We need a plug-in 48 V rectifier for the telecom operators who run our shelves. It takes 200 to 240 V mains, 50/60 Hz, and has to give 25 A while floating a lead-acid battery at 54 V. Several stand side by side and share the load. When one dies it mustn't drag the others down, and a technician swaps it one-handed, without tools, with the plant live. Anything that wears out should be changeable at the bench in ten minutes with hand tools. Rooms reach 40 °C and the neighbours are just as warm, so air comes in at the front and leaves at the back. Each bay's feed allows 10 A. Safety is to IEC 62368-1.

The shelf is fixed. Bays are at a pitch of 92 mm. The opening is 89 wide and 129.5 high; the rail above it is 4.5 deep, and behind the rail there's room up to 133. Measured from the rail's front face, the case may run back 305 mm and nothing may stick out more than 60. At the back floats a 29-way drawer socket, centred 58.9 above the bay floor and 1.7 right of the middle, seen from behind. Our plug's face must sit 314.5 behind the rail's front. Contacts: 2 minus, 4 plus, 26 line, 28 neutral, 29 earth, signals in the middle block. Earth makes at least 1.5 mm before power, and signals make last. Keep it under 3 kg. Once home it must hold against a 200 N pull, and the grip must take 100 N sideways. The plug gets shoved with 300 N and dragged back with 100 N.

We'll build 20,000 a year. Aim for 140 euros factory cost, with at most 15 of that for all the metalwork. We're a sheet-metal and electronics shop with presses up to 200 tonnes. We don't mould or cast, and there's no budget for tools of that kind.

---

**What 25 A in a closed row of bays means**

Floating at 54.4 V, the module delivers 54.4 × 25 = 1,360 W. At 90% efficiency it draws 1,510 W and sheds 150 W. With air at 40 °C, a 15 K rise then needs 150 / (1.13 × 1,005 × 15) = 8.8 l/s. The mechanical cases are the 200 N pull, 100 N sideways on the grip, and 300 N in and 100 N out at the plug.

**Choices that set the layout**

| Question | Chosen | Also weighed | Why it loses |
|---|---|---|---|
| Removing heat | Fan, front to rear | Still air | Top, bottom and ends are 0.076 m²; at 10 W/m²K and 40 K they shed 30 W |
| Mains stage | Boost stage to 390 V, then an isolated converter | Bridge and capacitors only | With a power factor near 0.65 it draws 1,510 / (200 × 0.65) = 11.6 A; the feed allows 10 |
| Main board | Upright beside the left wall, 29,700 mm² | Flat on the floor | 85.6 mm inside width gives about 22,000 mm² over the same length |
| Case | Deep sheet U with a side cover | Extruded tube | Everything would go in through the ends, and a 2 mm wall weighs 0.7 kg against 0.43 |
| Plug mounting | Steel bracket between floor and roof | Rear flange | The seam between chassis and cover runs through the plug's opening |
| Holding the module in | Leaf latch beside the handle | Thumbscrew | It isn't released by the hand that pulls |

The 3 kg limit settles the case material. The same 1.2 mm sheet in steel adds about 0.84 kg and brings the module to 3.3 kg.

**Power path**

A two-switch forward converter follows the boost stage. The 26:10 transformer turns 390 V into 150 V, so 54.4 V needs a duty of 0.36, under that circuit's limit of 0.5. A series diode at the output keeps a dead module off the bus. It costs 17 W, which is the price of that requirement.

Two copper busbars, 8 × 1 mm, carry the output between main board and connector board: 25 / 8 = 3.1 A/mm², and 25 / 6 = 4.2 in their paired solder pins. Mains crosses on two 2 mm wires.

The shelf's wiring puts signal contact 24 beside line contact 26, with their board holes 6.0 mm apart. At 250 V, reinforced insulation needs 5.0 mm along the board and 3.0 through air. Soldered pads 4 and 2 mm wide leave 8.0 − 2.0 − 1.0 = 5.0, enough through air but with no margin along the board. A 14 × 1.5 mm slot between them makes the way along the board over 11 mm, and the tracks leave away from it. The plug's housing spans the slot, so on that side the pads are only 3.3 and 1.8 mm wide: 8.0 − 1.65 − 0.9 = 5.4.

**Air from grille to slots**

The case is 85.6 mm wide inside, so 80 mm is the practical fan frame. The fan gives 28 l/s in free air. The grille has 109 hexagons of 5 mm, about 2,360 mm² open. A 4 mm foam ring is squeezed into the 2.9 mm between fan and panel, so air can't circle back.

The fan bracket has the same grille. With the fan out, a plain round opening would let fingers through to the live primary sink, 9 mm behind it. The fan's hub shades 18% of this grille, so 8.8 l/s passes it at 4.5 m/s. At twice the velocity pressure that takes 2 × 0.565 × 4.5² = 23 Pa of the fan's 130.

Two extruded sinks stand on the board, 66.2 mm tall with nine fins. The output sink takes 45 W on about 0.046 m² of fin. At an assumed 25 W/m²K that is 39 K over air already warmed to about 50 °C, so roughly 90 °C. Thermostats open at 115 °C. A baffle on this sink's front end closes the space beside the fins and leaves a passage low over the board.

**Taking the shove at the plug**

The plug's flange lies on a 2 mm seat plate, so an inward push goes into steel rather than the solder joints. The hardest-worked section is the 16 mm wide neck of the bracket's web. The plug sits below mid-height, so the lower neck takes 164 N of the 300. Acting 20.8 mm off the web, this twists it: 3 × 164 × 20.8 / (16 × 2²) = 160 MPa shear. S355 yields near 205 MPa in shear; 5052 aluminium yields near 110 and would fail.

The plug's forks have 0.5 mm play each way round their shoulder screws, and the main board's 3.7 mm holes have play on M3. These take up the tolerance between bracket and board.

**Latch and grip**

A spring leaf under the roof pushes two barbs up through slots. They stand 2.5 mm proud, with their square faces 5 mm behind the panel's seat, so they clear the 4.5 mm rail by 0.5. Their 25° ramps let them snap in unaided. Pressing the tab swings the leaf 5° until the panel's notch stops it, with the barbs 0.8 mm below the roof's outer face. Including 3° of preload, that takes about 10 N.

A latched pull of 200 N presses each barb on its slot's rear end: 100 / (0.8 × 1.2) = 104 MPa, and 5052-H32 yields at 193.

The handle is bent bar, with an opening 92 long and 42 deep. It needs no mould, which serves the metalwork budget.

**Pieces and processes at 20,000 a year**

| Piece | Material | Process and what it asks |
|---|---|---|
| Chassis, cover | 5052-H32, 1.2 mm | Progressive die, then brake; inside radius 1.2, relieved corners |
| Fan bracket | 5052-H32, 1.2 mm | Progressive die, as it has the panel's grille; brake |
| Front panel | 5052-H32, 2 mm | Webs of only 1.7 mm, so the grille is pierced over several stations; powder coat, bare flanges for earthing |
| Connector bracket | S355, 2 mm | Compound die, brake, zinc plate |
| Handle | S235 bar, 8 × 10 | Bend, drill, tap M4, chrome plate |
| Latch | Hard 301 strip, 0.8 mm | Compound die, multi-slide; inside radius 3.2 |
| Heat sinks | 6063-T6 | Extrude, saw, drill, tap |
| Busbars | Copper, 1 mm | Blank, bend, tin |
| Mains links | Copper wire, 2 mm | Cut, bend once, tin |
| Baffle; insulators | Polycarbonate V0, 1.5; 0.5 mm | Steel-rule die |
| Seal; thermal pads | Foam; silicone | Steel-rule die |
| Boards | FR-4, 1.6 mm | Etch, drill, mill, place, solder |

**Bought, to avoid tooling**

Connector and pins, fan, transformer, chokes, semiconductors, thermostats, card guides, insulating pillars, clinch hardware, screws and the cover's warning label are bought. Card guides and pillars are plastic shapes, which we can't mould.

**Order of assembly**

1. Press nuts, studs and standoffs into the chassis; fit latch and board insulator.
2. Build the sinks with their devices, the two control cards, and the connector with its bracket and board.
3. Join these on the main board and lower the unit in from the open side.
4. Screw the bracket's feet to the case, then tighten the fork screws, and the board screws last. Fit the earth lead.
5. Fit the fan on its bracket, then the panel with handle, lamps and seal.
6. Lay the front cable in from the open side. Stick the warning label on the cover, slide the cover on and drive its ten screws.

**Check against the brief**

| Target | Verdict |
|---|---|
| 25 A at 54 V; load sharing | To be tested |
| Mains under 10 A | 1,510 / 200 = 7.6 A by sum; to be tested |
| Dead module off the bus | Provided by the series diode; to be tested |
| 40 °C inlet, front to rear | Path met; temperatures to be tested |
| Opening 89 × 129.5; pitch 92 | Met: case 88 × 129 with flush screws, panel 90; centred, it laps the opening's sides by only 0.5; pushed aside, it loses one lap, and 1.0 on the other side stops it |
| Room to 133 behind the rail | Met: barbs reach 131.5 |
| 305 back; plug face at 314.5; 60 out | Met: 300; 314.5; 52 |
| Plug centre and contacts | Met: drawn 58.9 up and 1.7 right, with contacts 2, 4, 26, 28 and 29 filled |
| Under 3 kg | 2.5 kg estimated; to be weighed |
| Earth 1.5 mm early, signals last | Met: earth leads by 2.0, signals trail power by 1.5 |
| 200 N pull, 100 N sideways | Latch bearing is sound by sum; the 2 mm panel round the handle screws is to be tested |
| Plug 300 N in, 100 N out | Bracket is sound by sum; to be tested with the plug |
| One-handed swap, no tools, plant live | Provided; to be tried with gloves; the inrush on plugging in live is to be worked out and tested |
| Wearing part in ten minutes | Fan behind six panel screws and four of its own, to be timed; missed for the soldered bulk capacitors, which also age; these must go on a plug-in board reached under the cover, its room and cost to be worked out, and its change timed with the five-minute wait before the cover comes off |
| IEC 62368-1 | To be tested |
| Presses to 200 tonnes | Met: the panel cut in one stroke, under 2,700 mm × 2 mm × 138 MPa, takes 76 t; the steel bracket takes less |
| 140 and 15 euros | Not costed, which must be done before release; sheet parts, bent bar and catalogue plastics serve it |

Weak spots that stay open:
- If the fan stops, the module shuts down; there is no second fan. The buyer has yet to say whether the other modules can carry its load.
- The passage under the baffle is larger than the fin windows, so the air split must be measured, and the baffle's edge brought nearer the board if the fins get too little.
- The connector board stands behind many of the left rear slots and shades them; the total flow must be measured with it in place.
- The primary sink is live, and the 390 V bus needs about four minutes to drain after removal. The bracket's grille guards the sink while the fan is changed, but nothing does once the cover is off. A warning label on the cover must say to wait five minutes before opening it.

The model that follows doesn't have the capacitor board or the warning label yet. Both must be in before release.

design.py (build123d, millimetres) builds the pieces and their assembly, and ends with product, the parts list, where each made piece names the folder of its shop programs. Its other words: bodies: what moves as one, the first standing still; joins: how the copies of a body hold; joints: a tree, each at 0 in the pose drawn; stops: copies that meet at the end of a range; cables: drawn only; order: each copy with the way it comes from, and how far; show: about six seconds of the product at work; part_of: the larger machine; limbs: a latch, tab or flap that bends as part of its piece; yearly: how many are made in a year; spec: the ratings, loads, sizes and flows of such a product; tools: tool points with their payload. Part 1 of 2:

FILE: design.py
"""Hot-swap telecom rectifier, 230 V to 48 V 25 A. The rear face is at y = 0, and the front panel toward +y."""
from math import radians, sin, tan

from build123d import *


# Case
WIDTH, HEIGHT = 88, 129
DEPTH = 300
SHEET, GAP, RELIEF = 1.2, 0.2, 3
SIDE, MIDDLE, ROOF = WIDTH / 2, HEIGHT / 2, HEIGHT - SHEET
SEAM_X, LIP_X = -5.5, 31.7  # the cover's edges at the rear, and at top and bottom
JOGGLE_ANGLE, TAB_PAST, SLIT = 30, 4.8, 1.5
TAB_WIDTH, TAB_Y = 16, (60, 180)
LIP_SCREW_X = 36.7
TAB_SCREWS = [(LIP_SCREW_X, y) for y in TAB_Y]
REAR_SCREW_Z = (7.3, HEIGHT - 7.3)
SINK_D, SINK_HOLE = 6, 4.3  # countersinks for M3
CLINCH = {3: (4.2, 6.3, 1.5), 4: (5.4, 7.9, 2)}  # shank, body, height
CLEAR = {3: 3.4, 4: 4.5}

# Rear vents: lengths from the top row down
VENT_PITCH, VENT_HEIGHT, VENT_X, VENT_R = 6.55, 4, 39.5, 0.6
LEFT_VENTS = [23] * 3 + [18.5] * 5 + [23] * 10
RIGHT_VENTS = [21] * 11 + [15.5] * 6 + [21]
WINDOW_X, WINDOW_HEIGHT, WINDOWS = 15, 4.5, ((8, 119), (14, 112.6))  # length, z

# 29-way drawer connector: size 12 power pins and size 20 signal pins
PLUG_X, PLUG_Z, PLUG_BACK = 1.7, 58.9, 16
PLUG_BODY, PLUG_FLANGE, PLUG_HEIGHT = (17, 65.5), (24.5, 91.5), 30.5
PLUG_SEAT, FORK_THICK = 6, 3.5  # from the board to the flange, and the flange's thickness
PLUG_OPENING, EAR_NOTCH = (25.4, 92.2), (38.2, 22)
EAR_X, EAR_Z, EAR_LENGTH = 13.8, 26.7, 16.5
FORK_Z, FORK_WIDTH, FORK_PLAY = 42, 11, 0.5
FORKS = [(PLUG_X, PLUG_Z + side * FORK_Z) for side in (-1, 1)]
POWER_PITCH, POWER_ROW, POWER_PIN = 8.4, 19.7, 2.4
SIGNAL_PITCH, SIGNAL_PIN = 4.3, 1
POWER_TIP, EARTH_TIP, SIGNAL_TIP = 28, 30, 26.5
WAYS = dict(enumerate(
    [(side * POWER_PITCH / 2, z) for z in (POWER_ROW + POWER_PITCH, POWER_ROW) for side in (1, -1)]
    + [(column * SIGNAL_PITCH, row * SIGNAL_PITCH) for row in range(3, -4, -1) for column in (1, 0, -1)]
    + [(side * POWER_PITCH / 2, -z) for z in (POWER_ROW, POWER_ROW + POWER_PITCH) for side in (1, -1)], 1))
POWER_WAYS, EARTH_WAY = (2, 4, 26, 28), 29  # minus, plus, line, neutral; earth
SIGNAL_WAYS = (9, 10, 12, 13, 15, 16, 18, 19, 21, 22, 24)

# Connector bracket
BRACKET, BRACKET_X, BRACKET_LEFT, BRACKET_MARGIN = 2, 22.5, -13, 7.5
SEAT_Y, SEAT_Z = PLUG_BACK - PLUG_SEAT, (FORKS[0][1] - BRACKET_MARGIN, 114)
BRACKET_Y = (SEAT_Y + 2 * BRACKET, 30)
FOOT_SCREWS = [(x, sum(BRACKET_Y) / 2) for x in (1, 13)]

# Main board, in y and z
PCB, STANDOFF, LEAD = 1.6, 8, 3
BOARD_X = -SIDE + STANDOFF
BOARD_TOP = BOARD_X + PCB
BOARD_FROM, BOARD_TO, BOARD_NOTCH = (6, 5), (263, 122.5), (44, 19)
EARTH_MOUNT, EARTH_STUD = (88.5, 28), (37, 11)
WASHER, LUG, LUG_REACH, LUG_RISE = 0.5, 0.8, 13, 2.2
MOUNTS = [EARTH_MOUNT, (50, 9.5), (130, 9.5), (223, 9.5), (258.5, 38.5), (106, 56), (161, 63), (258.5, 100),
          (10.5, 118), (110.5, 118), (174.5, 118)]
MOUNT_HOLE, MOUNT_BARREL, SCREW_HOLE = 3.7, 5.4, 3.2  # the board lies on wide-barrel standoffs
FILM = 0.5

# Heat sinks and what they carry. Each stands on two spacers, and an insulating pillar ties its top to the cover.
SINK_LIFT, PILLAR = 3, 8
SINK_HEIGHT = SIDE - SHEET - PILLAR - BOARD_TOP - SINK_LIFT
SPINE, FIN, FIN_PITCH, FIN_SPAN, FINS = 6, 1.3, 4.8, 38, 9
DEVICE_HOLE, FOOT_INSET, TAP_DEPTH = 20, 4, 8
PAD, PAD_SQUEEZED, PAD_SIZE = 0.5, 0.4, (20, 26)
SINKS = PRIMARY_SINK, OUTPUT_SINK = (172, 262, 62), (35, 115, 80)  # from y, to y, at z
PILLARS = [((start + end) / 2, z) for start, end, z in SINKS]
DEVICE_THICK, BRIDGE_THICK, THERMOSTAT_TAB, LEAD_OUT, LEAD_HOLE = 5, 4.6, 1.3, 2.7, 1.6
MOSFET_PINS, DIODE_PINS, BRIDGE_PINS = (-5.45, 0, 5.45), (-5.45, 5.45), (-12.5, -2.5, 5, 12.5)  # TO-247 and GBJ
THERMOSTAT_PINS = (-2.54, 2.54)  # TO-220
DEVICES = {  # sink, y, face (-1 is the lower), pins
    "D1": (PRIMARY_SINK, 192, -1, BRIDGE_PINS), "Q1": (PRIMARY_SINK, 228, -1, MOSFET_PINS),
    "D2": (PRIMARY_SINK, 249, -1, DIODE_PINS), "Q2": (PRIMARY_SINK, 238, 1, MOSFET_PINS),
    "Q3": (PRIMARY_SINK, 208, 1, MOSFET_PINS), "D6": (OUTPUT_SINK, 100, -1, DIODE_PINS),
    "D7": (OUTPUT_SINK, 78, -1, DIODE_PINS), "D8": (OUTPUT_SINK, 54, -1, DIODE_PINS),
    "SW1": (OUTPUT_SINK, 89, 1, THERMOSTAT_PINS), "SW2": (PRIMARY_SINK, 178, 1, THERMOSTAT_PINS)}
THERMOSTATS = ("SW1", "SW2")
PADDED = [ref for ref in DEVICES if ref not in ("D1", *THERMOSTATS)]
GRIP = {"D1": BRIDGE_THICK, **dict.fromkeys(PADDED, DEVICE_THICK + PAD_SQUEEZED),
        **dict.fromkeys(THERMOSTATS, THERMOSTAT_TAB)}  # under each washer

# Air baffle on the output sink's front end
BAFFLE, BAFFLE_GAP, BAFFLE_BAR, BAFFLE_NOTCH = 1.5, 0.5, 10, 7
BAFFLE_STEP, BAFFLE_OVER = 73, (24, 12)  # its edge stands so far over the board, below and above the step
BAFFLE_SCREWS = (30, 58)  # over the sink's foot

# Magnetics
TRANSFORMER_AT, BOOST_CHOKE_AT, OUTPUT_CHOKE_AT = (143, 98), (160, 18), (85, 112)
FILTER_CHOKES_AT = ((58.5, 28), (101, 28))
TRANSFORMER_PINS = [(23, 14), (23, -14), (-23, -16), (-23, -8), (-23, 8), (-23, 16)]
CHOKE_PINS, FILTER_PINS = [(-10, -8), (10, -8)], [(-5, 10), (5, 10), (-5, -10), (5, -10)]
COIL_PIN, COIL_HOLE = 2, 2.3

# Links, headers and cards
LINK_Y, LINK_RISE = 24, 9
BUSBAR, BUSBAR_WIDTH, BUSBAR_Z, BUSBAR_PIN, BUSBAR_SLOT = 1, 8, (88.5, 77), 3, (1.4, 3.8)
WIRE, WIRE_R, WIRE_Z, WIRE_HOLE = 2, 4, (40, 31.5), 2.3
HEADER_PITCH, HEADER_RISE, HEADER_OUT, HEADER_HOLE = 2.54, 5, 4, 1
SIGNAL_HEADER_Z, SIGNAL_HEADER, CARD_HEADER = 61, 8, 14
CARD, CARD_LIFT = (64, 44), 1
CARDS_AT = PRIMARY_CARD_AT, REGULATOR_CARD_AT = (221, 117.2), (62, 55.5)  # the middle of the face that carries the parts
GUIDE, GUIDE_OUT = (9, 8, 36), 2.5  # card guides; their screws lie so far beyond the card's edge
GUIDES = [(y + side * (CARD[0] / 2 + GUIDE_OUT), z + PCB / 2) for y, z in CARDS_AT for side in (1, -1)]
PLUG_PITCH, PLUG_IN, SOCKET_HEIGHT = 2.5, 5, 7  # JST XH; the leads' depth in a plug

# Connector board, in x and z
REAR_BOARD = (-33.5, 9), (15, 95)
X_CAP_AT, X_CAP_PITCH = (-24, 23.5), 15
EARTH_PAD = (-19, 12)
GUARD_SLOT, GUARD_SLOT_AT = (14, 1.5), (2.1, -15.9)  # between signal way 24 and line way 26; from the plug's middle

# Front
FAN, FAN_THICK, FAN_BORE, FAN_HOLES = 80, 25, 77, 71.5  # fan 80
FAN_Y, SEAL, SEAL_OUT, GRILLE = 272.1, 4, 85, 76
FLANGE_X, FLANGE, FAN_BRACKET_WIDTH = SIDE - 2 * SHEET - GAP, 12, 84.6
FAN_BRACKET_SCREWS = [(x, FAN_Y - SHEET + FLANGE - TAB_PAST) for x in (-30, 0)]
GROMMET_AT, GROMMET_SEAT, GROMMET_THROAT = (35.5, 16), 9.5, 8
PANEL, PANEL_FLANGE, PANEL_WIDTH = 2, 16, WIDTH + 2
PANEL_FRONT = DEPTH + PANEL
PANEL_SCREWS = [(x, PANEL_FRONT - PANEL_FLANGE + TAB_PAST) for x in (-34.5, 0, LIP_SCREW_X)]  # the last is in the cover
HEX, HEX_PITCH = 5, 6.7
HANDLE, HANDLE_EDGE, HANDLE_SPAN, HANDLE_REACH, HANDLE_R, HANDLE_TAP = (8, 10), 1.5, 100, 46, 12, 12
HANDLE_Z = (MIDDLE - HANDLE_SPAN / 2, MIDDLE + HANDLE_SPAN / 2)
THREAD, THREAD_PITCH = 4, 0.7
LAMP_Z, LAMP_BOARD = 15, (76, 15)
LAMP_SCREW_X, LAMP_X, TRIMMER_X, LAMP_PLUG_X, FAN_PLUG_X = (-34, 34), (-19, -12), -26, 18, -1
CLIP_X, CLIP_Y, CLIP_RISE = 23.5, (215, 140), 4.5  # cable clips on the floor
FAN_LEAD_Y, FAN_LEAD_PITCH, FAN_LOOP = FAN_Y + 4, 1.5, (28, 5)  # the fan's leads, and their loop's length and bend radius

# Latch: a leaf spring under the roof. Its two barbs catch behind the shelf's top rail; the thumb presses its end down.
LATCH, LATCH_R, LATCH_WIDTH, LATCH_X = 0.8, 3.2, 14, 17.5
LATCH_Y, LATCH_STUD_Y = (222, PANEL_FRONT + 12), (227, 238)
CRANK_Y, CRANK_DROP, CRANK_ANGLE = 246, 4.2, 30
LATCH_PIVOT, LATCH_SWING, LATCH_PRELOAD = 256, 5, 3  # y; degrees
LATCH_Z = ROOF - CRANK_DROP - LATCH  # the arm's underside
CHEEK_X, CHEEK_Y, LATCH_PLAY = LATCH_WIDTH / 2 + LATCH_R + LATCH / 2, (283, 298), 0.6
BARB, BARB_TOP, BARB_RAMP, BARB_FRONT = 2.5, 1, 25, DEPTH - 5
BARB_REAR = BARB_FRONT - BARB_TOP - BARB / tan(radians(BARB_RAMP))

BASE = (Align.CENTER, Align.CENTER, Align.MIN)
HUNG = (Align.CENTER, Align.CENTER, Align.MAX)
REAR, FRONT, LEFT, RIGHT, UP, DOWN = (0, -1, 0), (0, 1, 0), (-1, 0, 0), (1, 0, 0), (0, 0, 1), (0, 0, -1)
ENDS = ((0, 1), (HEIGHT, -1))  # bottom and top: z, and the way inward


def facing(at, way):
    return Plane(at, z_dir=way).location


def on_ends(points, depth=0, outward=True):
    """The same places on bottom and top, so deep under the outer face."""
    return [facing((x, y, z + inward * depth), (0, 0, -inward if outward else inward))
            for x, y in points for z, inward in ENDS]


def shifted(points, by):
    return [(x + by[0], y + by[1]) for x, y in points]


def header_row(ways, middle=0):
    return [middle + (k - (ways - 1) / 2) * HEADER_PITCH for k in range(ways)]


def device_leads(ref):
    (_, _, z), y, face, pins = DEVICES[ref]
    return [(y - face * pin, z + face * (SPINE / 2 + PAD_SQUEEZED + LEAD_OUT)) for pin in pins]


def sink_feet(sink):
    return [(sink[0] + FOOT_INSET, sink[2]), (sink[1] - FOOT_INSET, sink[2])]


def sink_holes(sink):
    """The tapped holes of a sink, in its own frame: for devices, which go through; and for feet, pillar and baffle."""
    length = sink[1] - sink[0]
    through = [facing((y - sink[0], -SPINE / 2, DEVICE_HOLE - SINK_LIFT), REAR) for on, y, _, _ in DEVICES.values() if on == sink]
    blind = [facing((x, 0, 0), DOWN) for x in (FOOT_INSET, length - FOOT_INSET)] + [facing((length / 2, 0, SINK_HEIGHT), UP)]
    return through, blind + [facing((length, 0, z), RIGHT) for z in BAFFLE_SCREWS if sink == OUTPUT_SINK]


def drilled(points, drill):
    return [(x, y, drill) for x, y in points]


def busbar_pins(z):
    return [z + side * (BUSBAR_WIDTH - BUSBAR_PIN) / 2 for side in (-1, 1)]


SINK_FEET = sink_feet(PRIMARY_SINK) + sink_feet(OUTPUT_SINK)

# Lead holes of the parts that are pieces of their own: x, y, drill (or a slot's width and length) on each board
MAIN_LEADS = {
    **{ref: drilled(device_leads(ref), LEAD_HOLE) for ref in ("D1", *PADDED)},
    **{ref: drilled(device_leads(ref), 1.2) for ref in THERMOSTATS},
    "T1": drilled(shifted(TRANSFORMER_PINS, TRANSFORMER_AT), COIL_HOLE),
    "L1": drilled(shifted(FILTER_PINS[:2], FILTER_CHOKES_AT[0]), COIL_HOLE),
    "L2": drilled(shifted(FILTER_PINS[2:], FILTER_CHOKES_AT[0]), COIL_HOLE),
    "L3": drilled(shifted(FILTER_PINS[:2], FILTER_CHOKES_AT[1]), COIL_HOLE),
    "L4": drilled(shifted(FILTER_PINS[2:], FILTER_CHOKES_AT[1]), COIL_HOLE),
    "L5": drilled(shifted(CHOKE_PINS, BOOST_CHOKE_AT), COIL_HOLE),
    "L6": drilled(shifted(CHOKE_PINS, OUTPUT_CHOKE_AT), COIL_HOLE),
    "J1": [(LINK_Y, z, WIRE_HOLE) for z in WIRE_Z],
    "J2": [(LINK_Y, pin, BUSBAR_SLOT) for z in BUSBAR_Z for pin in busbar_pins(z)],
    "J3": [(PLUG_BACK + PCB + HEADER_OUT, z, HEADER_HOLE) for z in header_row(SIGNAL_HEADER, SIGNAL_HEADER_Z)],
    "J4": [(y, PRIMARY_CARD_AT[1] - HEADER_OUT, HEADER_HOLE) for y in header_row(CARD_HEADER, PRIMARY_CARD_AT[0])],
    "J5": [(y, REGULATOR_CARD_AT[1] - HEADER_OUT, HEADER_HOLE) for y in header_row(CARD_HEADER, REGULATOR_CARD_AT[0])]}
REAR_LEADS = {
    "J1": drilled(shifted([WAYS[n] for n in (*POWER_WAYS, EARTH_WAY)], (PLUG_X, PLUG_Z)), POWER_PIN + 0.3)
    + drilled(shifted([WAYS[n] for n in SIGNAL_WAYS], (PLUG_X, PLUG_Z)), SIGNAL_PIN + 0.2),
    "J2": [(BOARD_TOP + LINK_RISE, z, WIRE_HOLE) for z in WIRE_Z],
    "J3": [(BOARD_TOP + LINK_RISE, pin, BUSBAR_SLOT) for z in BUSBAR_Z for pin in busbar_pins(z)],
    "J4": [(BOARD_TOP + HEADER_RISE, z, HEADER_HOLE) for z in header_row(SIGNAL_HEADER, SIGNAL_HEADER_Z)],
    "J5": [(*EARTH_PAD, WIRE_HOLE)],
    "C1": drilled(shifted([(-X_CAP_PITCH / 2, 0), (X_CAP_PITCH / 2, 0)], X_CAP_AT), HEADER_HOLE)}
CARD_LEADS = {"J1": [(x, HEADER_RISE, HEADER_HOLE) for x in header_row(CARD_HEADER)]}
LAMP_LEADS = {f"D{n}": [(x, y, HEADER_HOLE) for y in header_row(2)] for n, x in enumerate(LAMP_X, 1)}


def folded(points, thickness=SHEET, radius=None):
    """The section of a folded strip about its middle line; the inside radius is one thickness, unless it is given."""
    radius = radius or thickness
    line = [Vector(point) for point in points]
    normals = [Vector(UP).cross(end - start).normalized() for start, end in zip(line, line[1:])]
    mitres = [(a + b) / (1 + a.dot(b)) * thickness / 2 for a, b in zip(normals[:1] + normals, normals + normals[-1:])]
    with BuildSketch() as section:
        left, right = ([point + side * mitre for point, mitre in zip(line, mitres)] for side in (1, -1))
        Polygon(*right, *reversed(left), align=None)
        for k in range(1, len(line) - 1):
            inner, outer = (left, right) if normals[k - 1].cross(normals[k]).Z > 0 else (right, left)
            fillet(section.vertices().sort_by_distance(inner[k])[0], radius)
            fillet(section.vertices().sort_by_distance(outer[k])[0], radius + thickness)
    return section.sketch


def joggle(edge, level, inward, screw):
    """The middle line of a tab that steps one thickness in, under the cover's edge."""
    step = edge - 0.5
    return [(step - SHEET / tan(radians(JOGGLE_ANGLE)), level), (step, level + inward * SHEET),
            (screw + TAB_PAST, level + inward * SHEET)]


def rear_openings(lengths, side):
    """One column of vents, and the opening for the connector and its ears."""
    with BuildSketch() as openings:
        with Locations((PLUG_X, PLUG_Z)):
            Rectangle(*PLUG_OPENING)
        fillet(openings.vertices().group_by(Axis.X)[-1], 3)
        with Locations((PLUG_X + side * EAR_NOTCH[0] / 4, PLUG_Z - side * (EAR_Z + 0.5))):
            RectangleRounded(EAR_NOTCH[0] / 2, EAR_NOTCH[1], 4.5)
        for row, length in enumerate(lengths):
            with Locations((side * (VENT_X - length / 2), MIDDLE + ((len(lengths) - 1) / 2 - row) * VENT_PITCH)):
                RectangleRounded(length, VENT_HEIGHT, VENT_R)
    return openings.sketch


def shell(side, edge, rear_line):
    """A side wall with its top, bottom and rear flange, relieved at the corners."""
    wall, low, high = side * (SIDE - SHEET / 2), SHEET / 2, HEIGHT - SHEET / 2
    with BuildPart() as half:
        with BuildSketch(Plane.XZ):
            add(folded([(edge, low), (wall, low), (wall, high), (edge, high)]))
        extrude(amount=-DEPTH)
        with Locations((side * SIDE, 0, MIDDLE)):
            Box(2 * RELIEF, 2 * RELIEF, HEIGHT, mode=Mode.SUBTRACT)
        with BuildSketch(Plane.XY.offset(SHEET + GAP)):
            add(folded([(wall, RELIEF), (wall, low), *rear_line]))
        extrude(amount=HEIGHT - 2 * (SHEET + GAP))
        with Locations((side * SIDE, 0, 0), (side * SIDE, 0, HEIGHT)):
            Box(2 * RELIEF, 2 * RELIEF, 2 * RELIEF, mode=Mode.SUBTRACT)
    return half.part


CHASSIS_SINKS = on_ends([*FOOT_SCREWS, *FAN_BRACKET_SCREWS, *PANEL_SCREWS[:-1]])
COVER_SINKS = ([facing((0, 0, z), REAR) for z in REAR_SCREW_Z] + on_ends([*TAB_SCREWS, PANEL_SCREWS[-1]])
               + [facing((SIDE, y, z), RIGHT) for y, z in PILLARS])
CHASSIS_NUTS = [facing((0, 2 * SHEET, z), FRONT) for z in REAR_SCREW_Z] + on_ends(TAB_SCREWS, 2 * SHEET, outward=False)
BRACKET_NUTS = on_ends(FOOT_SCREWS, SHEET + BRACKET, outward=False)
FORK_NUTS = [facing((x, SEAT_Y + BRACKET, z), FRONT) for x, z in FORKS]
LATCH_STUDS = [facing((LATCH_X, y, HEIGHT), DOWN) for y in LATCH_STUD_Y]
FAN_BRACKET_NUTS = on_ends(FAN_BRACKET_SCREWS, 2 * SHEET, outward=False)
PANEL_NUTS = on_ends(PANEL_SCREWS, SHEET + PANEL, outward=False)
FAN_CORNERS = [(x * FAN_HOLES / 2, MIDDLE + z * FAN_HOLES / 2) for x in (-1, 1) for z in (-1, 1)]
HEX_ROWS = [((column + row % 2 / 2) * HEX_PITCH, row * HEX_PITCH * sin(radians(60)))
            for row in range(-8, 9) for column in range(-8, 9)]
GRILLE_HEXES = [(x, MIDDLE + z) for x, z in HEX_ROWS if Vector(x, z).length < (GRILLE - HEX) / 2]

def make_chassis():
    root = LIP_X - 4.5
    with BuildPart() as chassis:
        add(shell(-1, LIP_X - GAP, joggle(SEAM_X, SHEET / 2, 1, 0)))
        with BuildSketch(Plane.XZ):
            add(rear_openings(LEFT_VENTS, -1))
            with Locations((0, WINDOWS[1][1] + WINDOW_HEIGHT / 2 + SLIT)):  # the upper tab clears the cover's window
                Rectangle(WINDOW_X, WINDOW_X, align=(Align.MIN, Align.MAX))
        extrude(amount=-RELIEF, mode=Mode.SUBTRACT)
        for y in TAB_Y:
            with Locations((root, y, MIDDLE)):
                Box(LIP_X - root, TAB_WIDTH + 2 * SLIT, HEIGHT, align=(Align.MIN, Align.CENTER, Align.CENTER), mode=Mode.SUBTRACT)
            for z, inward in ENDS:
                level = z + inward * SHEET / 2
                with BuildSketch(Plane.XZ.offset(-y)):
                    add(folded([(root, level), *joggle(LIP_X, level, inward, LIP_SCREW_X)]))
                extrude(amount=TAB_WIDTH / 2, both=True)
        with BuildSketch(Plane.XY.offset(ROOF)):  # the latch's barbs pass the roof, and bear on the slots' rear ends
            with Locations([(LATCH_X + side * CHEEK_X, BARB_REAR - GAP) for side in (-1, 1)]):
                RectangleRounded(LATCH + 2 * LATCH_PLAY, BARB_FRONT - BARB_REAR + 2 * LATCH_PLAY, 0.5, align=(Align.CENTER, Align.MIN))
            with Locations([(LATCH_X, y) for y in LATCH_STUD_Y]):
                Circle(1.5)
        extrude(amount=SHEET, mode=Mode.SUBTRACT)
        with Locations(CHASSIS_SINKS):
            CounterSinkHole(SINK_HOLE / 2, SINK_D / 2, SHEET, 90)
        with Locations(CHASSIS_NUTS):
            Hole(CLINCH[3][0] / 2, SHEET)
        with Locations([facing((-SIDE, y, z), LEFT) for y, z in MOUNTS]):
            Hole(MOUNT_BARREL / 2, SHEET)
        with Locations(facing((-SIDE, *EARTH_STUD), LEFT)):
            Hole(THREAD / 2, SHEET)
    return chassis.part

def make_cover():
    with BuildPart() as cover:
        add(shell(1, LIP_X, [(SEAM_X, SHEET / 2)]))
        with BuildSketch(Plane.XZ):
            add(rear_openings(RIGHT_VENTS, 1))
            for length, z in WINDOWS:
                with Locations((WINDOW_X - length / 2, z)):
                    RectangleRounded(length, WINDOW_HEIGHT, 1)
        extrude(amount=-RELIEF, mode=Mode.SUBTRACT)
        with Locations(COVER_SINKS):
            CounterSinkHole(SINK_HOLE / 2, SINK_D / 2, SHEET, 90)
    return cover.part


def make_connector_bracket():
    low, high, seat = SHEET + BRACKET / 2, ROOF - BRACKET / 2, SEAT_Y + BRACKET / 2
    toe = FOOT_SCREWS[0][0] - BRACKET_MARGIN
    with BuildPart() as bracket:
        with BuildSketch(Plane.XZ.offset(-BRACKET_Y[0])):
            add(folded([(toe, low), (BRACKET_X, low), (BRACKET_X, high), (toe, high)], BRACKET))
        extrude(amount=BRACKET_Y[0] - BRACKET_Y[1])
        with BuildSketch(Plane.XY.offset(SEAT_Z[0])):  # the seat of the connector's flange
            add(folded([(BRACKET_X, BRACKET_Y[1]), (BRACKET_X, seat), (BRACKET_LEFT, seat)], BRACKET))
        extrude(amount=SEAT_Z[1] - SEAT_Z[0])
        with BuildSketch(Plane.XZ.offset(-SEAT_Y)):
            with Locations((WINDOW_X, FORKS[1][1] + BRACKET_MARGIN)):  # clear of the cover's windows
                RectangleRounded(WIDTH, HEIGHT, 3, align=(Align.MAX, Align.MIN))
            with Locations((PLUG_X, PLUG_Z)):
                RectangleRounded(*(size + 2 * FORK_PLAY for size in PLUG_BODY), 2)
            with Locations(FORKS):
                Circle(CLINCH[4][0] / 2)
        extrude(amount=-BRACKET, mode=Mode.SUBTRACT)
        with Locations(BRACKET_NUTS):
            Hole(CLINCH[3][0] / 2, BRACKET)
    return bracket.part


def bend_top(thickness):
    """The height at which a plate is clear of the bend of its flange."""
    return SHEET + 2 * thickness + 0.6


def flanged_plate(y, flange, thickness, width, latch_room=0):
    """An upright plate with its rear face at y, flanges that lie inside the case's bottom and top, and a notch for the pressed latch."""
    middle, low = y + thickness / 2, SHEET + thickness / 2
    tip = y + flange + (thickness if flange < 0 else 0)
    pressed = LATCH_Z - (y + thickness - LATCH_PIVOT) * tan(radians(LATCH_SWING))
    with BuildPart() as plate:
        with BuildSketch(Plane.YZ):
            add(folded([(tip, low), (middle, low), (middle, HEIGHT - low), (tip, HEIGHT - low)], thickness))
        extrude(amount=FLANGE_X, both=True)
        with BuildSketch(Plane.XZ.offset(-y)):
            with Locations((0, MIDDLE)):
                RectangleRounded(width, HEIGHT - 2 * bend_top(thickness), 0.8)
        extrude(amount=-thickness)
        with BuildSketch(Plane.XZ.offset(-y)):
            with Locations((LATCH_X, pressed - latch_room)):
                RectangleRounded(2 * (CHEEK_X + LATCH_PLAY) + LATCH, HEIGHT, 1, align=(Align.CENTER, Align.MIN))
        extrude(amount=abs(flange), both=True, mode=Mode.SUBTRACT)
    return plate.part


def make_fan_bracket():
    with BuildPart() as bracket:
        add(flanged_plate(FAN_Y - SHEET, FLANGE, SHEET, FAN_BRACKET_WIDTH, LATCH_PLAY))
        with BuildSketch(Plane.XZ.offset(-FAN_Y)):
            with Locations(GRILLE_HEXES):  # keeps fingers off the live sink while the fan is out
                RegularPolygon(HEX / 2, 6, major_radius=False, rotation=30)
            with Locations(FAN_CORNERS):
                Circle(CLINCH[4][0] / 2)
            with Locations(GROMMET_AT):
                Circle(GROMMET_SEAT / 2)
                Rectangle(GROMMET_SEAT, GROMMET_THROAT, align=(Align.MIN, Align.CENTER))
        extrude(amount=SHEET, mode=Mode.SUBTRACT)
        with Locations(FAN_BRACKET_NUTS):
            Hole(CLINCH[3][0] / 2, SHEET)
    return bracket.part


def make_front_panel():
    with BuildPart() as panel:
        add(flanged_plate(DEPTH, -PANEL_FLANGE, PANEL, PANEL_WIDTH))
        with BuildSketch(Plane.XZ.offset(-DEPTH)):
            with Locations(GRILLE_HEXES):
                RegularPolygon(HEX / 2, 6, major_radius=False, rotation=30)
            with Locations([(0, z) for z in HANDLE_Z]):
                Circle(CLEAR[4] / 2)
            with Locations([(x, LAMP_Z) for x in (*LAMP_X, TRIMMER_X)]):
                Circle(CLEAR[3] / 2)
            with Locations([(x, LAMP_Z) for x in LAMP_SCREW_X]):
                Circle(CLINCH[3][0] / 2)
        extrude(amount=-PANEL, mode=Mode.SUBTRACT)
        with Locations(PANEL_NUTS):
            Hole(CLINCH[3][0] / 2, PANEL)
    return panel.part


def make_handle():
    half = HANDLE_SPAN / 2
    with BuildPart() as handle:
        with BuildLine(Plane.XZ):
            FilletPolyline((-half, 0), (-half, HANDLE_REACH), (half, HANDLE_REACH), (half, 0), radius=HANDLE_R)
        with BuildSketch():
            with Locations((-half, 0)):
                RectangleRounded(*HANDLE, HANDLE_EDGE)
        sweep()
        with Locations([facing((x, 0, 0), DOWN) for x in (-half, half)]):
            Hole(THREAD / 2, HANDLE_TAP)
    return handle.part


def make_latch():
    root, arm, tip = ROOF - LATCH / 2, LATCH_Z + LATCH / 2, HEIGHT + BARB
    crank_end = CRANK_Y + CRANK_DROP / tan(radians(CRANK_ANGLE))
    with BuildPart() as latch:
        with BuildSketch(Plane.XZ.offset(-CHEEK_Y[0])):
            add(folded([(-CHEEK_X, tip), (-CHEEK_X, arm), (CHEEK_X, arm), (CHEEK_X, tip)], LATCH, LATCH_R))
        extrude(amount=CHEEK_Y[0] - CHEEK_Y[1])
        with BuildSketch(Plane.YZ):  # each cheek has a barb between two shoulders, which rest on the roof
            Polygon((CHEEK_Y[0], LATCH_Z), (CHEEK_Y[1], LATCH_Z), (CHEEK_Y[1], ROOF), (BARB_FRONT, ROOF), (BARB_FRONT, tip),
                    (BARB_FRONT - BARB_TOP, tip), (BARB_REAR, HEIGHT), (BARB_REAR, ROOF), (CHEEK_Y[0], ROOF), align=None)
        extrude(amount=LATCH_WIDTH, both=True, mode=Mode.INTERSECT)
        with BuildSketch(Plane.YZ):
            add(folded([(LATCH_Y[0], root), (CRANK_Y, root), (crank_end, arm), (LATCH_Y[1], arm)], LATCH, LATCH_R))
        extrude(amount=LATCH_WIDTH / 2, both=True)
        ends = latch.edges().filter_by(Axis.Z).group_by(Axis.Y)
        fillet(ends[0] + ends[-1], 3)
        with Locations([(0, y, ROOF) for y in LATCH_STUD_Y]):
            Hole(SCREW_HOLE / 2)
    return latch.part


def make_air_baffle():
    low, high, right = SHEET + BAFFLE_GAP, ROOF - BAFFLE_GAP, SIDE - SHEET - FILM - BAFFLE_GAP
    lower, upper = (BOARD_TOP + over for over in BAFFLE_OVER)
    foot, fins, window = BOARD_TOP + SINK_LIFT, (FINS - 1) * FIN_PITCH + FIN, (FIN_SPAN - BAFFLE_BAR) / 2
    with BuildPart() as baffle:
        with BuildSketch() as outline:
            Polygon((lower, low), (right, low), (right, high), (upper, high), (upper, BAFFLE_STEP), (lower, BAFFLE_STEP), align=None)
            fillet(outline.vertices(), 3)
            with Locations((foot + SINK_HEIGHT - fins / 2, OUTPUT_SINK[2])):
                with GridLocations(0, BAFFLE_BAR + window, 1, 2):
                    RectangleRounded(fins, window, 2, mode=Mode.SUBTRACT)
            with Locations([(foot + up, OUTPUT_SINK[2]) for up in BAFFLE_SCREWS]):
                Circle(CLEAR[3] / 2, mode=Mode.SUBTRACT)
            with Locations((CLIP_X - BAFFLE_NOTCH / 2, SHEET + CLIP_RISE + BAFFLE_NOTCH / 2)):  # the cable is laid in from the cover's side
                RectangleRounded(WIDTH, HEIGHT, BAFFLE_NOTCH / 2, align=(Align.MIN, Align.MAX), mode=Mode.SUBTRACT)
        extrude(amount=BAFFLE)
    return baffle.part


def make_seal():
    with BuildPart() as seal:
        with BuildSketch():
            Circle(SEAL_OUT / 2)
            Circle(GRILLE / 2, mode=Mode.SUBTRACT)
        extrude(amount=SEAL)
    return seal.part


def board_outline():
    (y0, z0), (y1, z1), (notch_y, notch_z) = BOARD_FROM, BOARD_TO, BOARD_NOTCH
    with BuildSketch() as outline:
        Polygon((notch_y, z0), (y1, z0), (y1, z1), (y0, z1), (y0, notch_z), (notch_y, notch_z), align=None)
        fillet(outline.vertices(), 2)
    return outline.sketch


def make_board_insulator():
    with BuildPart() as film:
        with BuildSketch():
            add(board_outline())
            with Locations(MOUNTS):
                Circle(3, mode=Mode.SUBTRACT)
        extrude(amount=FILM)
    return film.part


def make_cover_insulator():
    with BuildPart() as film:
        with BuildSketch():
            with Locations(BOARD_FROM):
                RectangleRounded(BOARD_TO[0] - BOARD_FROM[0], BOARD_TO[1] - BOARD_FROM[1], 2, align=(Align.MIN, Align.MIN))
            with Locations(PILLARS):
                Circle(3.5, mode=Mode.SUBTRACT)
        extrude(amount=FILM)
    return film.part


def make_pad():
    with BuildPart() as pad:
        with BuildSketch():
            with Locations((0, -4)):
                RectangleRounded(*PAD_SIZE, 1)
            Circle(1.6, mode=Mode.SUBTRACT)
        extrude(amount=PAD)
    return pad.part


def sink_section():
    with BuildSketch() as section:
        Rectangle(SPINE, SINK_HEIGHT, align=(Align.CENTER, Align.MIN))
        with Locations([(0, SINK_HEIGHT - FIN / 2 - k * FIN_PITCH) for k in range(FINS)]):
            Rectangle(FIN_SPAN, FIN)
        fillet(section.vertices(), 0.6)
    return section.sketch


def heat_sink(sink):
    through, blind = sink_holes(sink)
    with BuildPart() as bar:
        with BuildSketch(Plane.YZ):
            add(sink_section())
        extrude(amount=sink[1] - sink[0])
        with Locations(through):
            Hole(1.5, SPINE)
        with Locations(blind):
            Hole(1.5, TAP_DEPTH)
    return bar.part


def make_primary_sink():
    return heat_sink(PRIMARY_SINK)


def make_output_sink():
    return heat_sink(OUTPUT_SINK)


LINK_LINE = [(PLUG_BACK + PCB - LEAD, LINK_RISE), (LINK_Y, LINK_RISE), (LINK_Y, -LEAD)]


def make_busbar():
    slot = BUSBAR_WIDTH - 2 * BUSBAR_PIN
    with BuildPart() as bar:
        with BuildSketch():
            add(folded(LINK_LINE, BUSBAR))
        extrude(amount=BUSBAR_WIDTH / 2, both=True)
        with Locations(LINK_LINE[0], LINK_LINE[-1]):  # two solder pins at each end
            Box(2 * LEAD, 2 * LEAD, slot, mode=Mode.SUBTRACT)
    return bar.part


def make_mains_link():
    with BuildPart() as link:
        with BuildLine():
            FilletPolyline(*LINK_LINE, radius=WIRE_R)
        with BuildSketch(Plane(LINK_LINE[0], z_dir=RIGHT)):
            Circle(WIRE / 2)
        sweep()
    return link.part


def bare_board(outline, holes, leads):
    with BuildPart() as board:
        with BuildSketch():
            add(outline)
            for x, y, drill in holes + sum(leads.values(), []):
                with Locations((x, y)):
                    if drill == BUSBAR_SLOT:
                        SlotOverall(drill[1], drill[0], rotation=90, mode=Mode.SUBTRACT)
                    else:
                        Circle(drill / 2, mode=Mode.SUBTRACT)
        extrude(amount=PCB)
    return board.part


def make_main_board():
    return bare_board(board_outline(), drilled(MOUNTS, MOUNT_HOLE) + drilled(SINK_FEET + GUIDES, SCREW_HOLE), MAIN_LEADS)


def make_connector_board():
    (x0, z0), (x1, z1) = REAR_BOARD
    with BuildSketch() as outline:
        with Locations((x0, z0)):
            RectangleRounded(x1 - x0, z1 - z0, 1, align=(Align.MIN, Align.MIN))
        with Locations((PLUG_X + GUARD_SLOT_AT[0], PLUG_Z + GUARD_SLOT_AT[1])):
            SlotOverall(*GUARD_SLOT, mode=Mode.SUBTRACT)
    return bare_board(outline.sketch, [], REAR_LEADS)


def make_card():
    with BuildSketch() as outline:
        with Locations((0, CARD_LIFT)):
            RectangleRounded(*CARD, 1, align=(Align.CENTER, Align.MIN))
    return bare_board(outline.sketch, [], CARD_LEADS)


def make_indicator_board():
    with BuildSketch() as outline:
        RectangleRounded(*LAMP_BOARD, 1)
    return bare_board(outline.sketch, [(x, 0, SCREW_HOLE) for x in LAMP_SCREW_X], LAMP_LEADS)


# Bought parts

def make_connector():
    ears = [(Location((-EAR_X, EAR_Z)), 1), (Location((EAR_X, -EAR_Z), 180), -1)]  # both keys lie above the middle of their slots
    flange_from, flange_to, ear_shoulder = PLUG_SEAT, PLUG_SEAT + FORK_THICK, PLUG_HEIGHT - 5.5
    with BuildPart() as housing:
        with BuildSketch():
            RectangleRounded(*PLUG_BODY, 1.5)
        extrude(amount=PLUG_HEIGHT)
        with BuildSketch(Plane.XY.offset(flange_from)) as flange:
            Rectangle(*PLUG_FLANGE)
            chamfer(flange.vertices(), 3.5)
            with Locations([(0, side * (FORK_Z + FORK_WIDTH / 2)) for side in (-1, 1)]):
                SlotOverall(2 * FORK_WIDTH, FORK_WIDTH, rotation=90, mode=Mode.SUBTRACT)
        extrude(amount=flange_to - flange_from)
        for ear, up in ears:
            with BuildSketch(Plane(ear).offset(flange_from)):
                with Locations((3, -0.5)):
                    Rectangle(6, EAR_LENGTH - 3.5)
            extrude(amount=PLUG_HEIGHT - flange_from - 1.5)
            with BuildSketch(Plane(ear).offset(ear_shoulder)) as shoulder:
                with Locations((-0.8, 0)):
                    SlotOverall(EAR_LENGTH + 0.5, 8, rotation=90)
            extrude(amount=flange_from - ear_shoulder)
            add(shoulder.sketch)
            with BuildSketch(Plane(ear).offset(PLUG_HEIGHT)):
                SlotOverall(EAR_LENGTH, 6.3, rotation=90)
            loft()
            with BuildSketch(Plane(ear).offset(PLUG_HEIGHT)):  # the socket's guide blade enters here, past a key
                SlotOverall(13, 3.6, rotation=90)
                with Locations((2.2, 2 * up)):
                    Circle(1.1, mode=Mode.SUBTRACT)
            extrude(amount=flange_to - PLUG_HEIGHT, mode=Mode.SUBTRACT)
        with BuildSketch(Plane.XY.offset(PLUG_HEIGHT)):
            RectangleRounded(14.2, 30.5, 1)
            with Locations([WAYS[n] for n in WAYS if not 5 <= n <= 25]):
                Circle(3.45)
        extrude(amount=-12, mode=Mode.SUBTRACT)
        for n, at in WAYS.items():
            with Locations(at):
                Hole((SIGNAL_PIN if 5 <= n <= 25 else POWER_PIN) / 2, PLUG_HEIGHT)
    return housing.part


def make_pin(d, tip):
    with BuildPart() as pin:
        with Locations((0, 0, tip)):
            Cylinder(d / 2, tip + PCB + 1.5, align=HUNG)
        fillet(pin.edges().sort_by(Axis.Z)[-1], 0.45 * d)
    return pin.part


def make_x_capacitor():
    with BuildPart() as capacitor:
        Box(18, 10, 11.5, align=BASE)
        fillet(capacitor.edges().filter_by(Axis.Z), 0.8)
        with GridLocations(X_CAP_PITCH, 0, 2, 1):
            Cylinder(0.4, LEAD, align=HUNG)
    return capacitor.part


def make_header(ways):
    with BuildPart() as header:
        Box(ways * HEADER_PITCH, HEADER_PITCH, HEADER_PITCH, align=BASE)
        with Locations([(x, 0, HEADER_OUT) for x in header_row(ways)]):
            Box(0.6, 0.6, HEADER_OUT + LEAD, align=HUNG)
            with Locations((0, 0.3, 0)):
                Box(0.6, HEADER_RISE + LEAD, 0.6, align=(Align.CENTER, Align.MAX, Align.CENTER))
    return header.part


def make_device(pins, size=(15.9, DEVICE_THICK, 21), top=6, hole=3.6, lead_out=LEAD_OUT):
    """A power semiconductor that stands on the board with its back in the plane y = 0; `top` is the height over its hole."""
    with BuildPart() as device:
        with Locations((0, 0, DEVICE_HOLE + top)):
            Box(*size, align=(Align.CENTER, Align.MAX, Align.MAX))
        with Locations([(x, -lead_out, -LEAD) for x in pins]):
            Box(1.2, 0.6, DEVICE_HOLE - LEAD, align=BASE)
        with Locations(facing((0, 0, DEVICE_HOLE), FRONT)):
            Hole(hole / 2, size[1])
    return device.part

def make_thermostat():  # TO-220
    with BuildPart() as thermostat:
        with Locations((0, 0, DEVICE_HOLE - 13)):
            Box(10.2, THERMOSTAT_TAB, 16, align=(Align.CENTER, Align.MAX, Align.MIN))
            Box(10.2, 4.4, 9, align=(Align.CENTER, Align.MAX, Align.MIN))
        with Locations([(x, -LEAD_OUT - PAD_SQUEEZED, -LEAD) for x in THERMOSTAT_PINS]):
            Box(0.8, 0.5, 11, align=BASE)
        with Locations(facing((0, 0, DEVICE_HOLE), FRONT)):
            Hole(1.8, THERMOSTAT_TAB)
    return thermostat.part


def make_transformer():  # PQ 50/50
    with BuildPart() as transformer:
        Box(51, 50, 3, align=BASE)
        with Locations((0, 0, 3)):
            Box(32, 50, 50, align=BASE)
        with Locations((0, 0, 10)):
            Box(32, 44, 36, align=BASE, mode=Mode.SUBTRACT)
            Cylinder(21, 36, align=BASE)
        with Locations(TRANSFORMER_PINS):
            Cylinder(COIL_PIN / 2, LEAD, align=HUNG)
    return transformer.part


def make_choke(d, width, pins, turned=0):
    """A wound ring that stands on a base."""
    with BuildPart() as choke:
        with BuildSketch(Plane.XZ.rotated((0, 0, turned))):
            with Locations((0, d / 2 + 1)):
                Circle(d / 2)
                Circle(d / 6, mode=Mode.SUBTRACT)
        extrude(amount=width / 2, both=True)
        fillet(choke.edges().filter_by(GeomType.CIRCLE), d / 8)
        Box(0.8 * d, width, 3, rotation=(0, 0, turned), align=BASE)
        with Locations(pins):
            Cylinder(COIL_PIN / 2, LEAD, align=HUNG)
    return choke.part


def make_fan():
    with BuildPart() as frame:
        with BuildSketch():
            RectangleRounded(FAN, FAN, 4)
            Circle(FAN_BORE / 2, mode=Mode.SUBTRACT)
            with GridLocations(FAN_HOLES, FAN_HOLES, 2, 2):
                Circle(CLEAR[4] / 2, mode=Mode.SUBTRACT)
        extrude(amount=FAN_THICK)
        Cylinder(16, 3, align=BASE)
        for angle in (45, 135):
            Box(FAN, 3, 3, rotation=(0, 0, angle), align=BASE)
        Cylinder(4, 16, align=BASE)
    return frame.part


def make_fan_rotor():
    with BuildPart() as rotor:
        with PolarLocations(26, 7):
            with Locations((0, 0, 13.5)):
                Box(26, 24, 1.2, rotation=(45, 0, 0))
        Cylinder(FAN_BORE / 2 - 1, FAN_THICK, align=BASE, mode=Mode.INTERSECT)
        with Locations((0, 0, 3.5)):
            Cylinder(16, 20, align=BASE)
        Cylinder(4.05, 16.05, align=BASE, mode=Mode.SUBTRACT)
    return rotor.part


def make_lamp():
    with BuildPart() as lamp:
        with Locations((0, 0, 4)):
            Cylinder(1.5, 5.2, align=BASE)
            fillet(lamp.edges().sort_by(Axis.Z)[-1], 1.4)
            Cylinder(1.9, 1, align=BASE)
        with Locations([(0, y, -LEAD) for y in header_row(2)]):
            Box(0.5, 0.5, LEAD + 4, align=BASE)
    return lamp.part


def cross_recess():
    with BuildPart() as recess:
        Cone(0.45, 1.5, 1.65, align=HUNG)
        with GridLocations(3.75, 3.75, 2, 2):
            Box(3, 3, 6, mode=Mode.SUBTRACT)
    return recess.part


def make_case_screw():
    with BuildPart() as screw:
        with BuildSketch(Plane.XZ):
            Polygon((0, 0), (0, -6), (1.5, -6), (1.5, -1.5), (2.75, -0.25), (2.75, 0), align=None)
        revolve()
        add(cross_recess(), mode=Mode.SUBTRACT)
    return screw.part

def make_pan_screw(length):  # ISO 7045 M3
    with BuildPart() as screw:
        Cylinder(2.8, 2.4, align=BASE)
        fillet(screw.edges().sort_by(Axis.Z)[-1], 1.2)
        Cylinder(1.5, length, align=HUNG)
        with Locations((0, 0, 2.4)):
            add(cross_recess(), mode=Mode.SUBTRACT)
    return screw.part


def make_button_screw(length):  # ISO 7380 M4
    with BuildPart() as screw:
        Cylinder(3.8, 2.2, align=BASE)
        fillet(screw.edges().sort_by(Axis.Z)[-1], 1.8)
        Cylinder(THREAD / 2, length, align=HUNG)
        with BuildSketch(Plane.XY.offset(2.2)):
            RegularPolygon(1.25, 6, major_radius=False)
        extrude(amount=-1.5, mode=Mode.SUBTRACT)
    return screw.part


def make_shoulder_screw():  # the shoulder is shorter than the fork is thick, so the head clamps it
    with BuildPart() as screw:
        Cylinder(7, 2.2, align=BASE)
        chamfer(screw.edges().sort_by(Axis.Z)[-1], 0.5)
        Cylinder(FORK_WIDTH / 2 - FORK_PLAY, FORK_THICK - 0.5, align=HUNG)
        Cylinder(THREAD / 2, 8, align=HUNG)
        with Locations((0, 0, 2.2)):
            add(cross_recess(), mode=Mode.SUBTRACT)
    return screw.part


def make_pillar():
    with BuildPart() as pillar:
        with BuildSketch():
            RegularPolygon(2.75, 6, major_radius=False)
        extrude(amount=PILLAR)
        Cylinder(1.5, 6, align=HUNG)
        with Locations((0, 0, PILLAR)):
            CounterSinkHole(1.5, 2, 5.5, 90)
    return pillar.part


def make_card_guide():
    with BuildPart() as guide:
        Box(*GUIDE, align=BASE)
        with Locations((GAP - GUIDE_OUT, 0, CARD_LIFT)):
            Box(GUIDE[0], PCB + 0.1, GUIDE[2], align=(Align.MAX, Align.CENTER, Align.MIN), mode=Mode.SUBTRACT)
        with Locations(facing((0, 0, 0), DOWN)):
            Hole(1.5, TAP_DEPTH)
    return guide.part


def make_clinch_nut(d):
    shank, body, height = CLINCH[d]
    with BuildPart() as nut:
        Cylinder(body / 2, height, align=BASE)
        Cylinder(shank / 2, 0.9, align=HUNG)
        Hole(d / 2)
    return nut.part


def make_ring(outside, bore, height):
    with BuildPart() as ring:
        Cylinder(outside / 2, height, align=BASE)
        Hole(bore / 2)
    return ring.part


def make_wide_standoff():  # drawn without its clinching head, which sinks flush into the sheet
    with BuildPart() as standoff:
        Cylinder(MOUNT_BARREL / 2, STANDOFF, align=BASE)
        chamfer(standoff.edges().sort_by(Axis.Z)[-1], 0.25)
        Hole(1.5)
    return standoff.part


def make_stud(d, length):
    with BuildPart() as stud:
        Cylinder(d / 2, length, align=BASE)
    return stud.part


def make_nut(d, across, height):  # ISO 4032
    with BuildPart() as nut:
        with BuildSketch():
            RegularPolygon(across / 2, 6, major_radius=False)
            Circle(d / 2, mode=Mode.SUBTRACT)
        extrude(amount=height)
    return nut.part


def make_lug():
    with BuildPart() as lug:
        Cylinder(4, LUG, align=BASE)
        Box(LUG_REACH, 3.6, LUG, align=(Align.MAX, Align.CENTER, Align.MIN))
        with Locations(facing((-LUG_REACH, 0, LUG_RISE), RIGHT)):
            Cylinder(1.8, 6, align=BASE)
        Hole(2.15)
    return lug.part


def make_grommet():
    with BuildPart() as grommet:
        Cylinder(6.35, 4.8)
        Cylinder(6.35, 1.6, mode=Mode.SUBTRACT)
        Cylinder(GROMMET_SEAT / 2, 1.6)
        Hole(3.2)
    return grommet.part


def make_cable_clip():
    with BuildPart() as clip:
        Box(16, 16, 1.5, align=BASE)
        with BuildSketch(Plane.XZ):
            with Locations((0, CLIP_RISE)):
                Circle(4)
                Circle(3, mode=Mode.SUBTRACT)
        extrude(amount=3, both=True)
    return clip.part


def on_board(y, z, height=0):
    return Plane.YZ.offset(BOARD_TOP + height).location * Pos(y, z)


def on_sink(ref, out):
    """The foot of a device, so far out from its sink's face."""
    (_, _, z), y, face, _ = DEVICES[ref]
    return on_board(y, z + face * (SPINE / 2 + out)) * Rot(0, 0, 90 + 90 * face)


def at_device_hole(ref, out):
    return on_sink(ref, out) * Pos(0, 0, DEVICE_HOLE) * Rot(90, 0, 0)


def on_card(at, out=0):
    return on_board(*at) * Rot(90, 0, 0) * Pos(0, 0, out)


def on_rear_board(x, z, out=0):
    return Plane.XZ.offset(out - PLUG_BACK).location * Pos(x, z)


def at_way(n):
    return on_rear_board(PLUG_X, PLUG_Z) * Pos(*WAYS[n])


def on_lamp_board(x, out=0):
    return Plane((0, PANEL_FRONT - STANDOFF + out, LAMP_Z), x_dir=RIGHT, z_dir=FRONT).location * Pos(x, 0)


def on_stud(height):
    return Plane.YZ.offset(height - SIDE).location * Pos(*EARTH_STUD)


def at_link(z):
    return Plane((BOARD_TOP, 0, z), x_dir=FRONT, z_dir=DOWN).location


if __name__ == "__main__":
    case_screw, nut3, nut4 = make_case_screw(), make_clinch_nut(3), make_clinch_nut(4)
    short_screw, guide_screw, device_screw, foot_screw = (make_pan_screw(length) for length in (6, 8, 10, 12))
    fan_screw, handle_screw = make_button_screw(30), make_button_screw(10)
    standoff, wide_standoff, spacer = make_ring(CLINCH[3][0], 3, STANDOFF), make_wide_standoff(), make_ring(6, SCREW_HOLE, SINK_LIFT)
    pillar, guide, shoulder_screw, thermostat = make_pillar(), make_card_guide(), make_shoulder_screw(), make_thermostat()
    latch_stud, latch_nut = make_stud(3, 6), make_nut(3, 5.5, 2.4)
    power_pin, signal_pin = make_pin(POWER_PIN, POWER_TIP), make_pin(SIGNAL_PIN, SIGNAL_TIP)
    mosfet, diode, pad, lamp = make_device(MOSFET_PINS), make_device(DIODE_PINS), make_pad(), make_lamp()
    bridge = make_device(BRIDGE_PINS, (30, BRIDGE_THICK, 20), 9, 3.2, LEAD_OUT + PAD_SQUEEZED)
    toothed, wave, cable_clip = make_ring(8, 4.3, WASHER), make_ring(7, 3.2, WASHER), make_cable_clip()
    power_choke, filter_choke = make_choke(44, 23, CHOKE_PINS), make_choke(30, 15, FILTER_PINS, 90)
    card, card_header, busbar, link = make_card(), make_header(CARD_HEADER), make_busbar(), make_mains_link()
    assembly = Compound(children=[
        Location() * make_chassis(),  # Chassis-1
        Location() * make_cover(),  # Cover-1
        *[place * case_screw for place in COVER_SINKS + CHASSIS_SINKS],  # Case screw
        *[place * nut3 for place in CHASSIS_NUTS + BRACKET_NUTS + FAN_BRACKET_NUTS + PANEL_NUTS],  # Clinch nut M3
        *[facing((-SIDE, y, z), RIGHT) * wide_standoff for y, z in MOUNTS],  # Board standoff
        Plane.YZ.offset(SHEET - SIDE).location * make_board_insulator(),  # Board insulator-1
        Plane.YZ.offset(SIDE - SHEET - FILM).location * make_cover_insulator(),  # Cover insulator-1
        on_stud(0) * make_stud(THREAD, 10),  # Earth stud-1
        *[place * toothed for place in (on_stud(SHEET), *(facing((0, DEPTH, z), REAR) for z in HANDLE_Z))],  # Toothed washer
        on_stud(SHEET + WASHER) * make_lug(),  # Earth lug-1
        on_stud(SHEET + WASHER + LUG) * make_nut(THREAD, 7, 3.2),  # Earth nut-1
        Location() * make_connector_bracket(),  # Connector bracket-1
        on_rear_board(0, 0, -PCB) * make_connector_board(),  # Connector board-1
        *[place * nut4 for place in FORK_NUTS],  # Connector nut
        *[on_rear_board(*at, PLUG_SEAT + FORK_THICK) * shoulder_screw for at in FORKS],  # Connector screw
        on_rear_board(PLUG_X, PLUG_Z) * make_connector(),  # Connector-1
        *[at_way(n) * power_pin for n in POWER_WAYS],  # Power pin
        at_way(EARTH_WAY) * make_pin(POWER_PIN, EARTH_TIP),  # Earth pin-1
        *[at_way(n) * signal_pin for n in SIGNAL_WAYS],  # Signal pin
        on_rear_board(*X_CAP_AT) * make_x_capacitor(),  # X capacitor-1
        *[at_link(z) * busbar for z in BUSBAR_Z],  # Busbar
        *[at_link(z) * link for z in WIRE_Z],  # Mains link
        on_board(PLUG_BACK + PCB, SIGNAL_HEADER_Z, HEADER_RISE) * Rot(0, 0, 90) * Rot(90, 0, 0) * make_header(SIGNAL_HEADER),  # Signal header-1
        on_board(0, 0, -PCB) * make_main_board(),  # Main board-1
        *[on_board(*at) * short_screw for at in MOUNTS],  # Board screw
        on_board(PRIMARY_SINK[0], PRIMARY_SINK[2], SINK_LIFT) * make_primary_sink(),  # Primary heat sink-1
        on_board(OUTPUT_SINK[0], OUTPUT_SINK[2], SINK_LIFT) * make_output_sink(),  # Output heat sink-1
        *[on_board(*at) * spacer for at in SINK_FEET],  # Sink spacer
        *[facing((BOARD_X, y, z), LEFT) * foot_screw for y, z in SINK_FEET],  # Sink screw
        *[on_board(*at, SINK_LIFT + SINK_HEIGHT) * pillar for at in PILLARS],  # Sink pillar
        Plane.XZ.offset(-OUTPUT_SINK[1] - BAFFLE).location * make_air_baffle(),  # Air baffle-1
        *[facing((BOARD_TOP + SINK_LIFT + up, OUTPUT_SINK[1] + BAFFLE, OUTPUT_SINK[2]), FRONT) * guide_screw for up in BAFFLE_SCREWS],  # Baffle screw
        on_sink("D1", 0) * bridge,  # Bridge rectifier-1
        *[on_sink(ref, PAD_SQUEEZED) * mosfet for ref in ("Q1", "Q2", "Q3")],  # MOSFET
        on_sink("D2", PAD_SQUEEZED) * diode,  # Boost diode-1
        *[on_sink(ref, PAD_SQUEEZED) * diode for ref in ("D6", "D7")],  # Output diode
        on_sink("D8", PAD_SQUEEZED) * diode,  # ORing diode-1
        *[at_device_hole(ref, 0) * pad for ref in PADDED],  # Thermal pad
        *[on_sink(ref, 0) * thermostat for ref in THERMOSTATS],  # Thermostat
        *[at_device_hole(ref, GRIP[ref]) * wave for ref in DEVICES],  # Wave washer
        *[at_device_hole(ref, GRIP[ref] + WASHER) * device_screw for ref in ("D1", *PADDED)],  # Device screw
        *[at_device_hole(ref, GRIP[ref] + WASHER) * short_screw for ref in THERMOSTATS],  # Thermostat screw
        on_board(*TRANSFORMER_AT) * make_transformer(),  # Transformer-1
        on_board(*BOOST_CHOKE_AT) * power_choke,  # Boost choke-1
        on_board(*OUTPUT_CHOKE_AT) * power_choke,  # Output choke-1
        *[on_board(*at) * filter_choke for at in FILTER_CHOKES_AT],  # Filter choke
        on_card(PRIMARY_CARD_AT, -PCB) * card,  # Primary card-1
        on_card(REGULATOR_CARD_AT, -PCB) * card,  # Regulator card-1
        *[on_card(at) * Pos(0, HEADER_RISE) * card_header for at in CARDS_AT],  # Card header
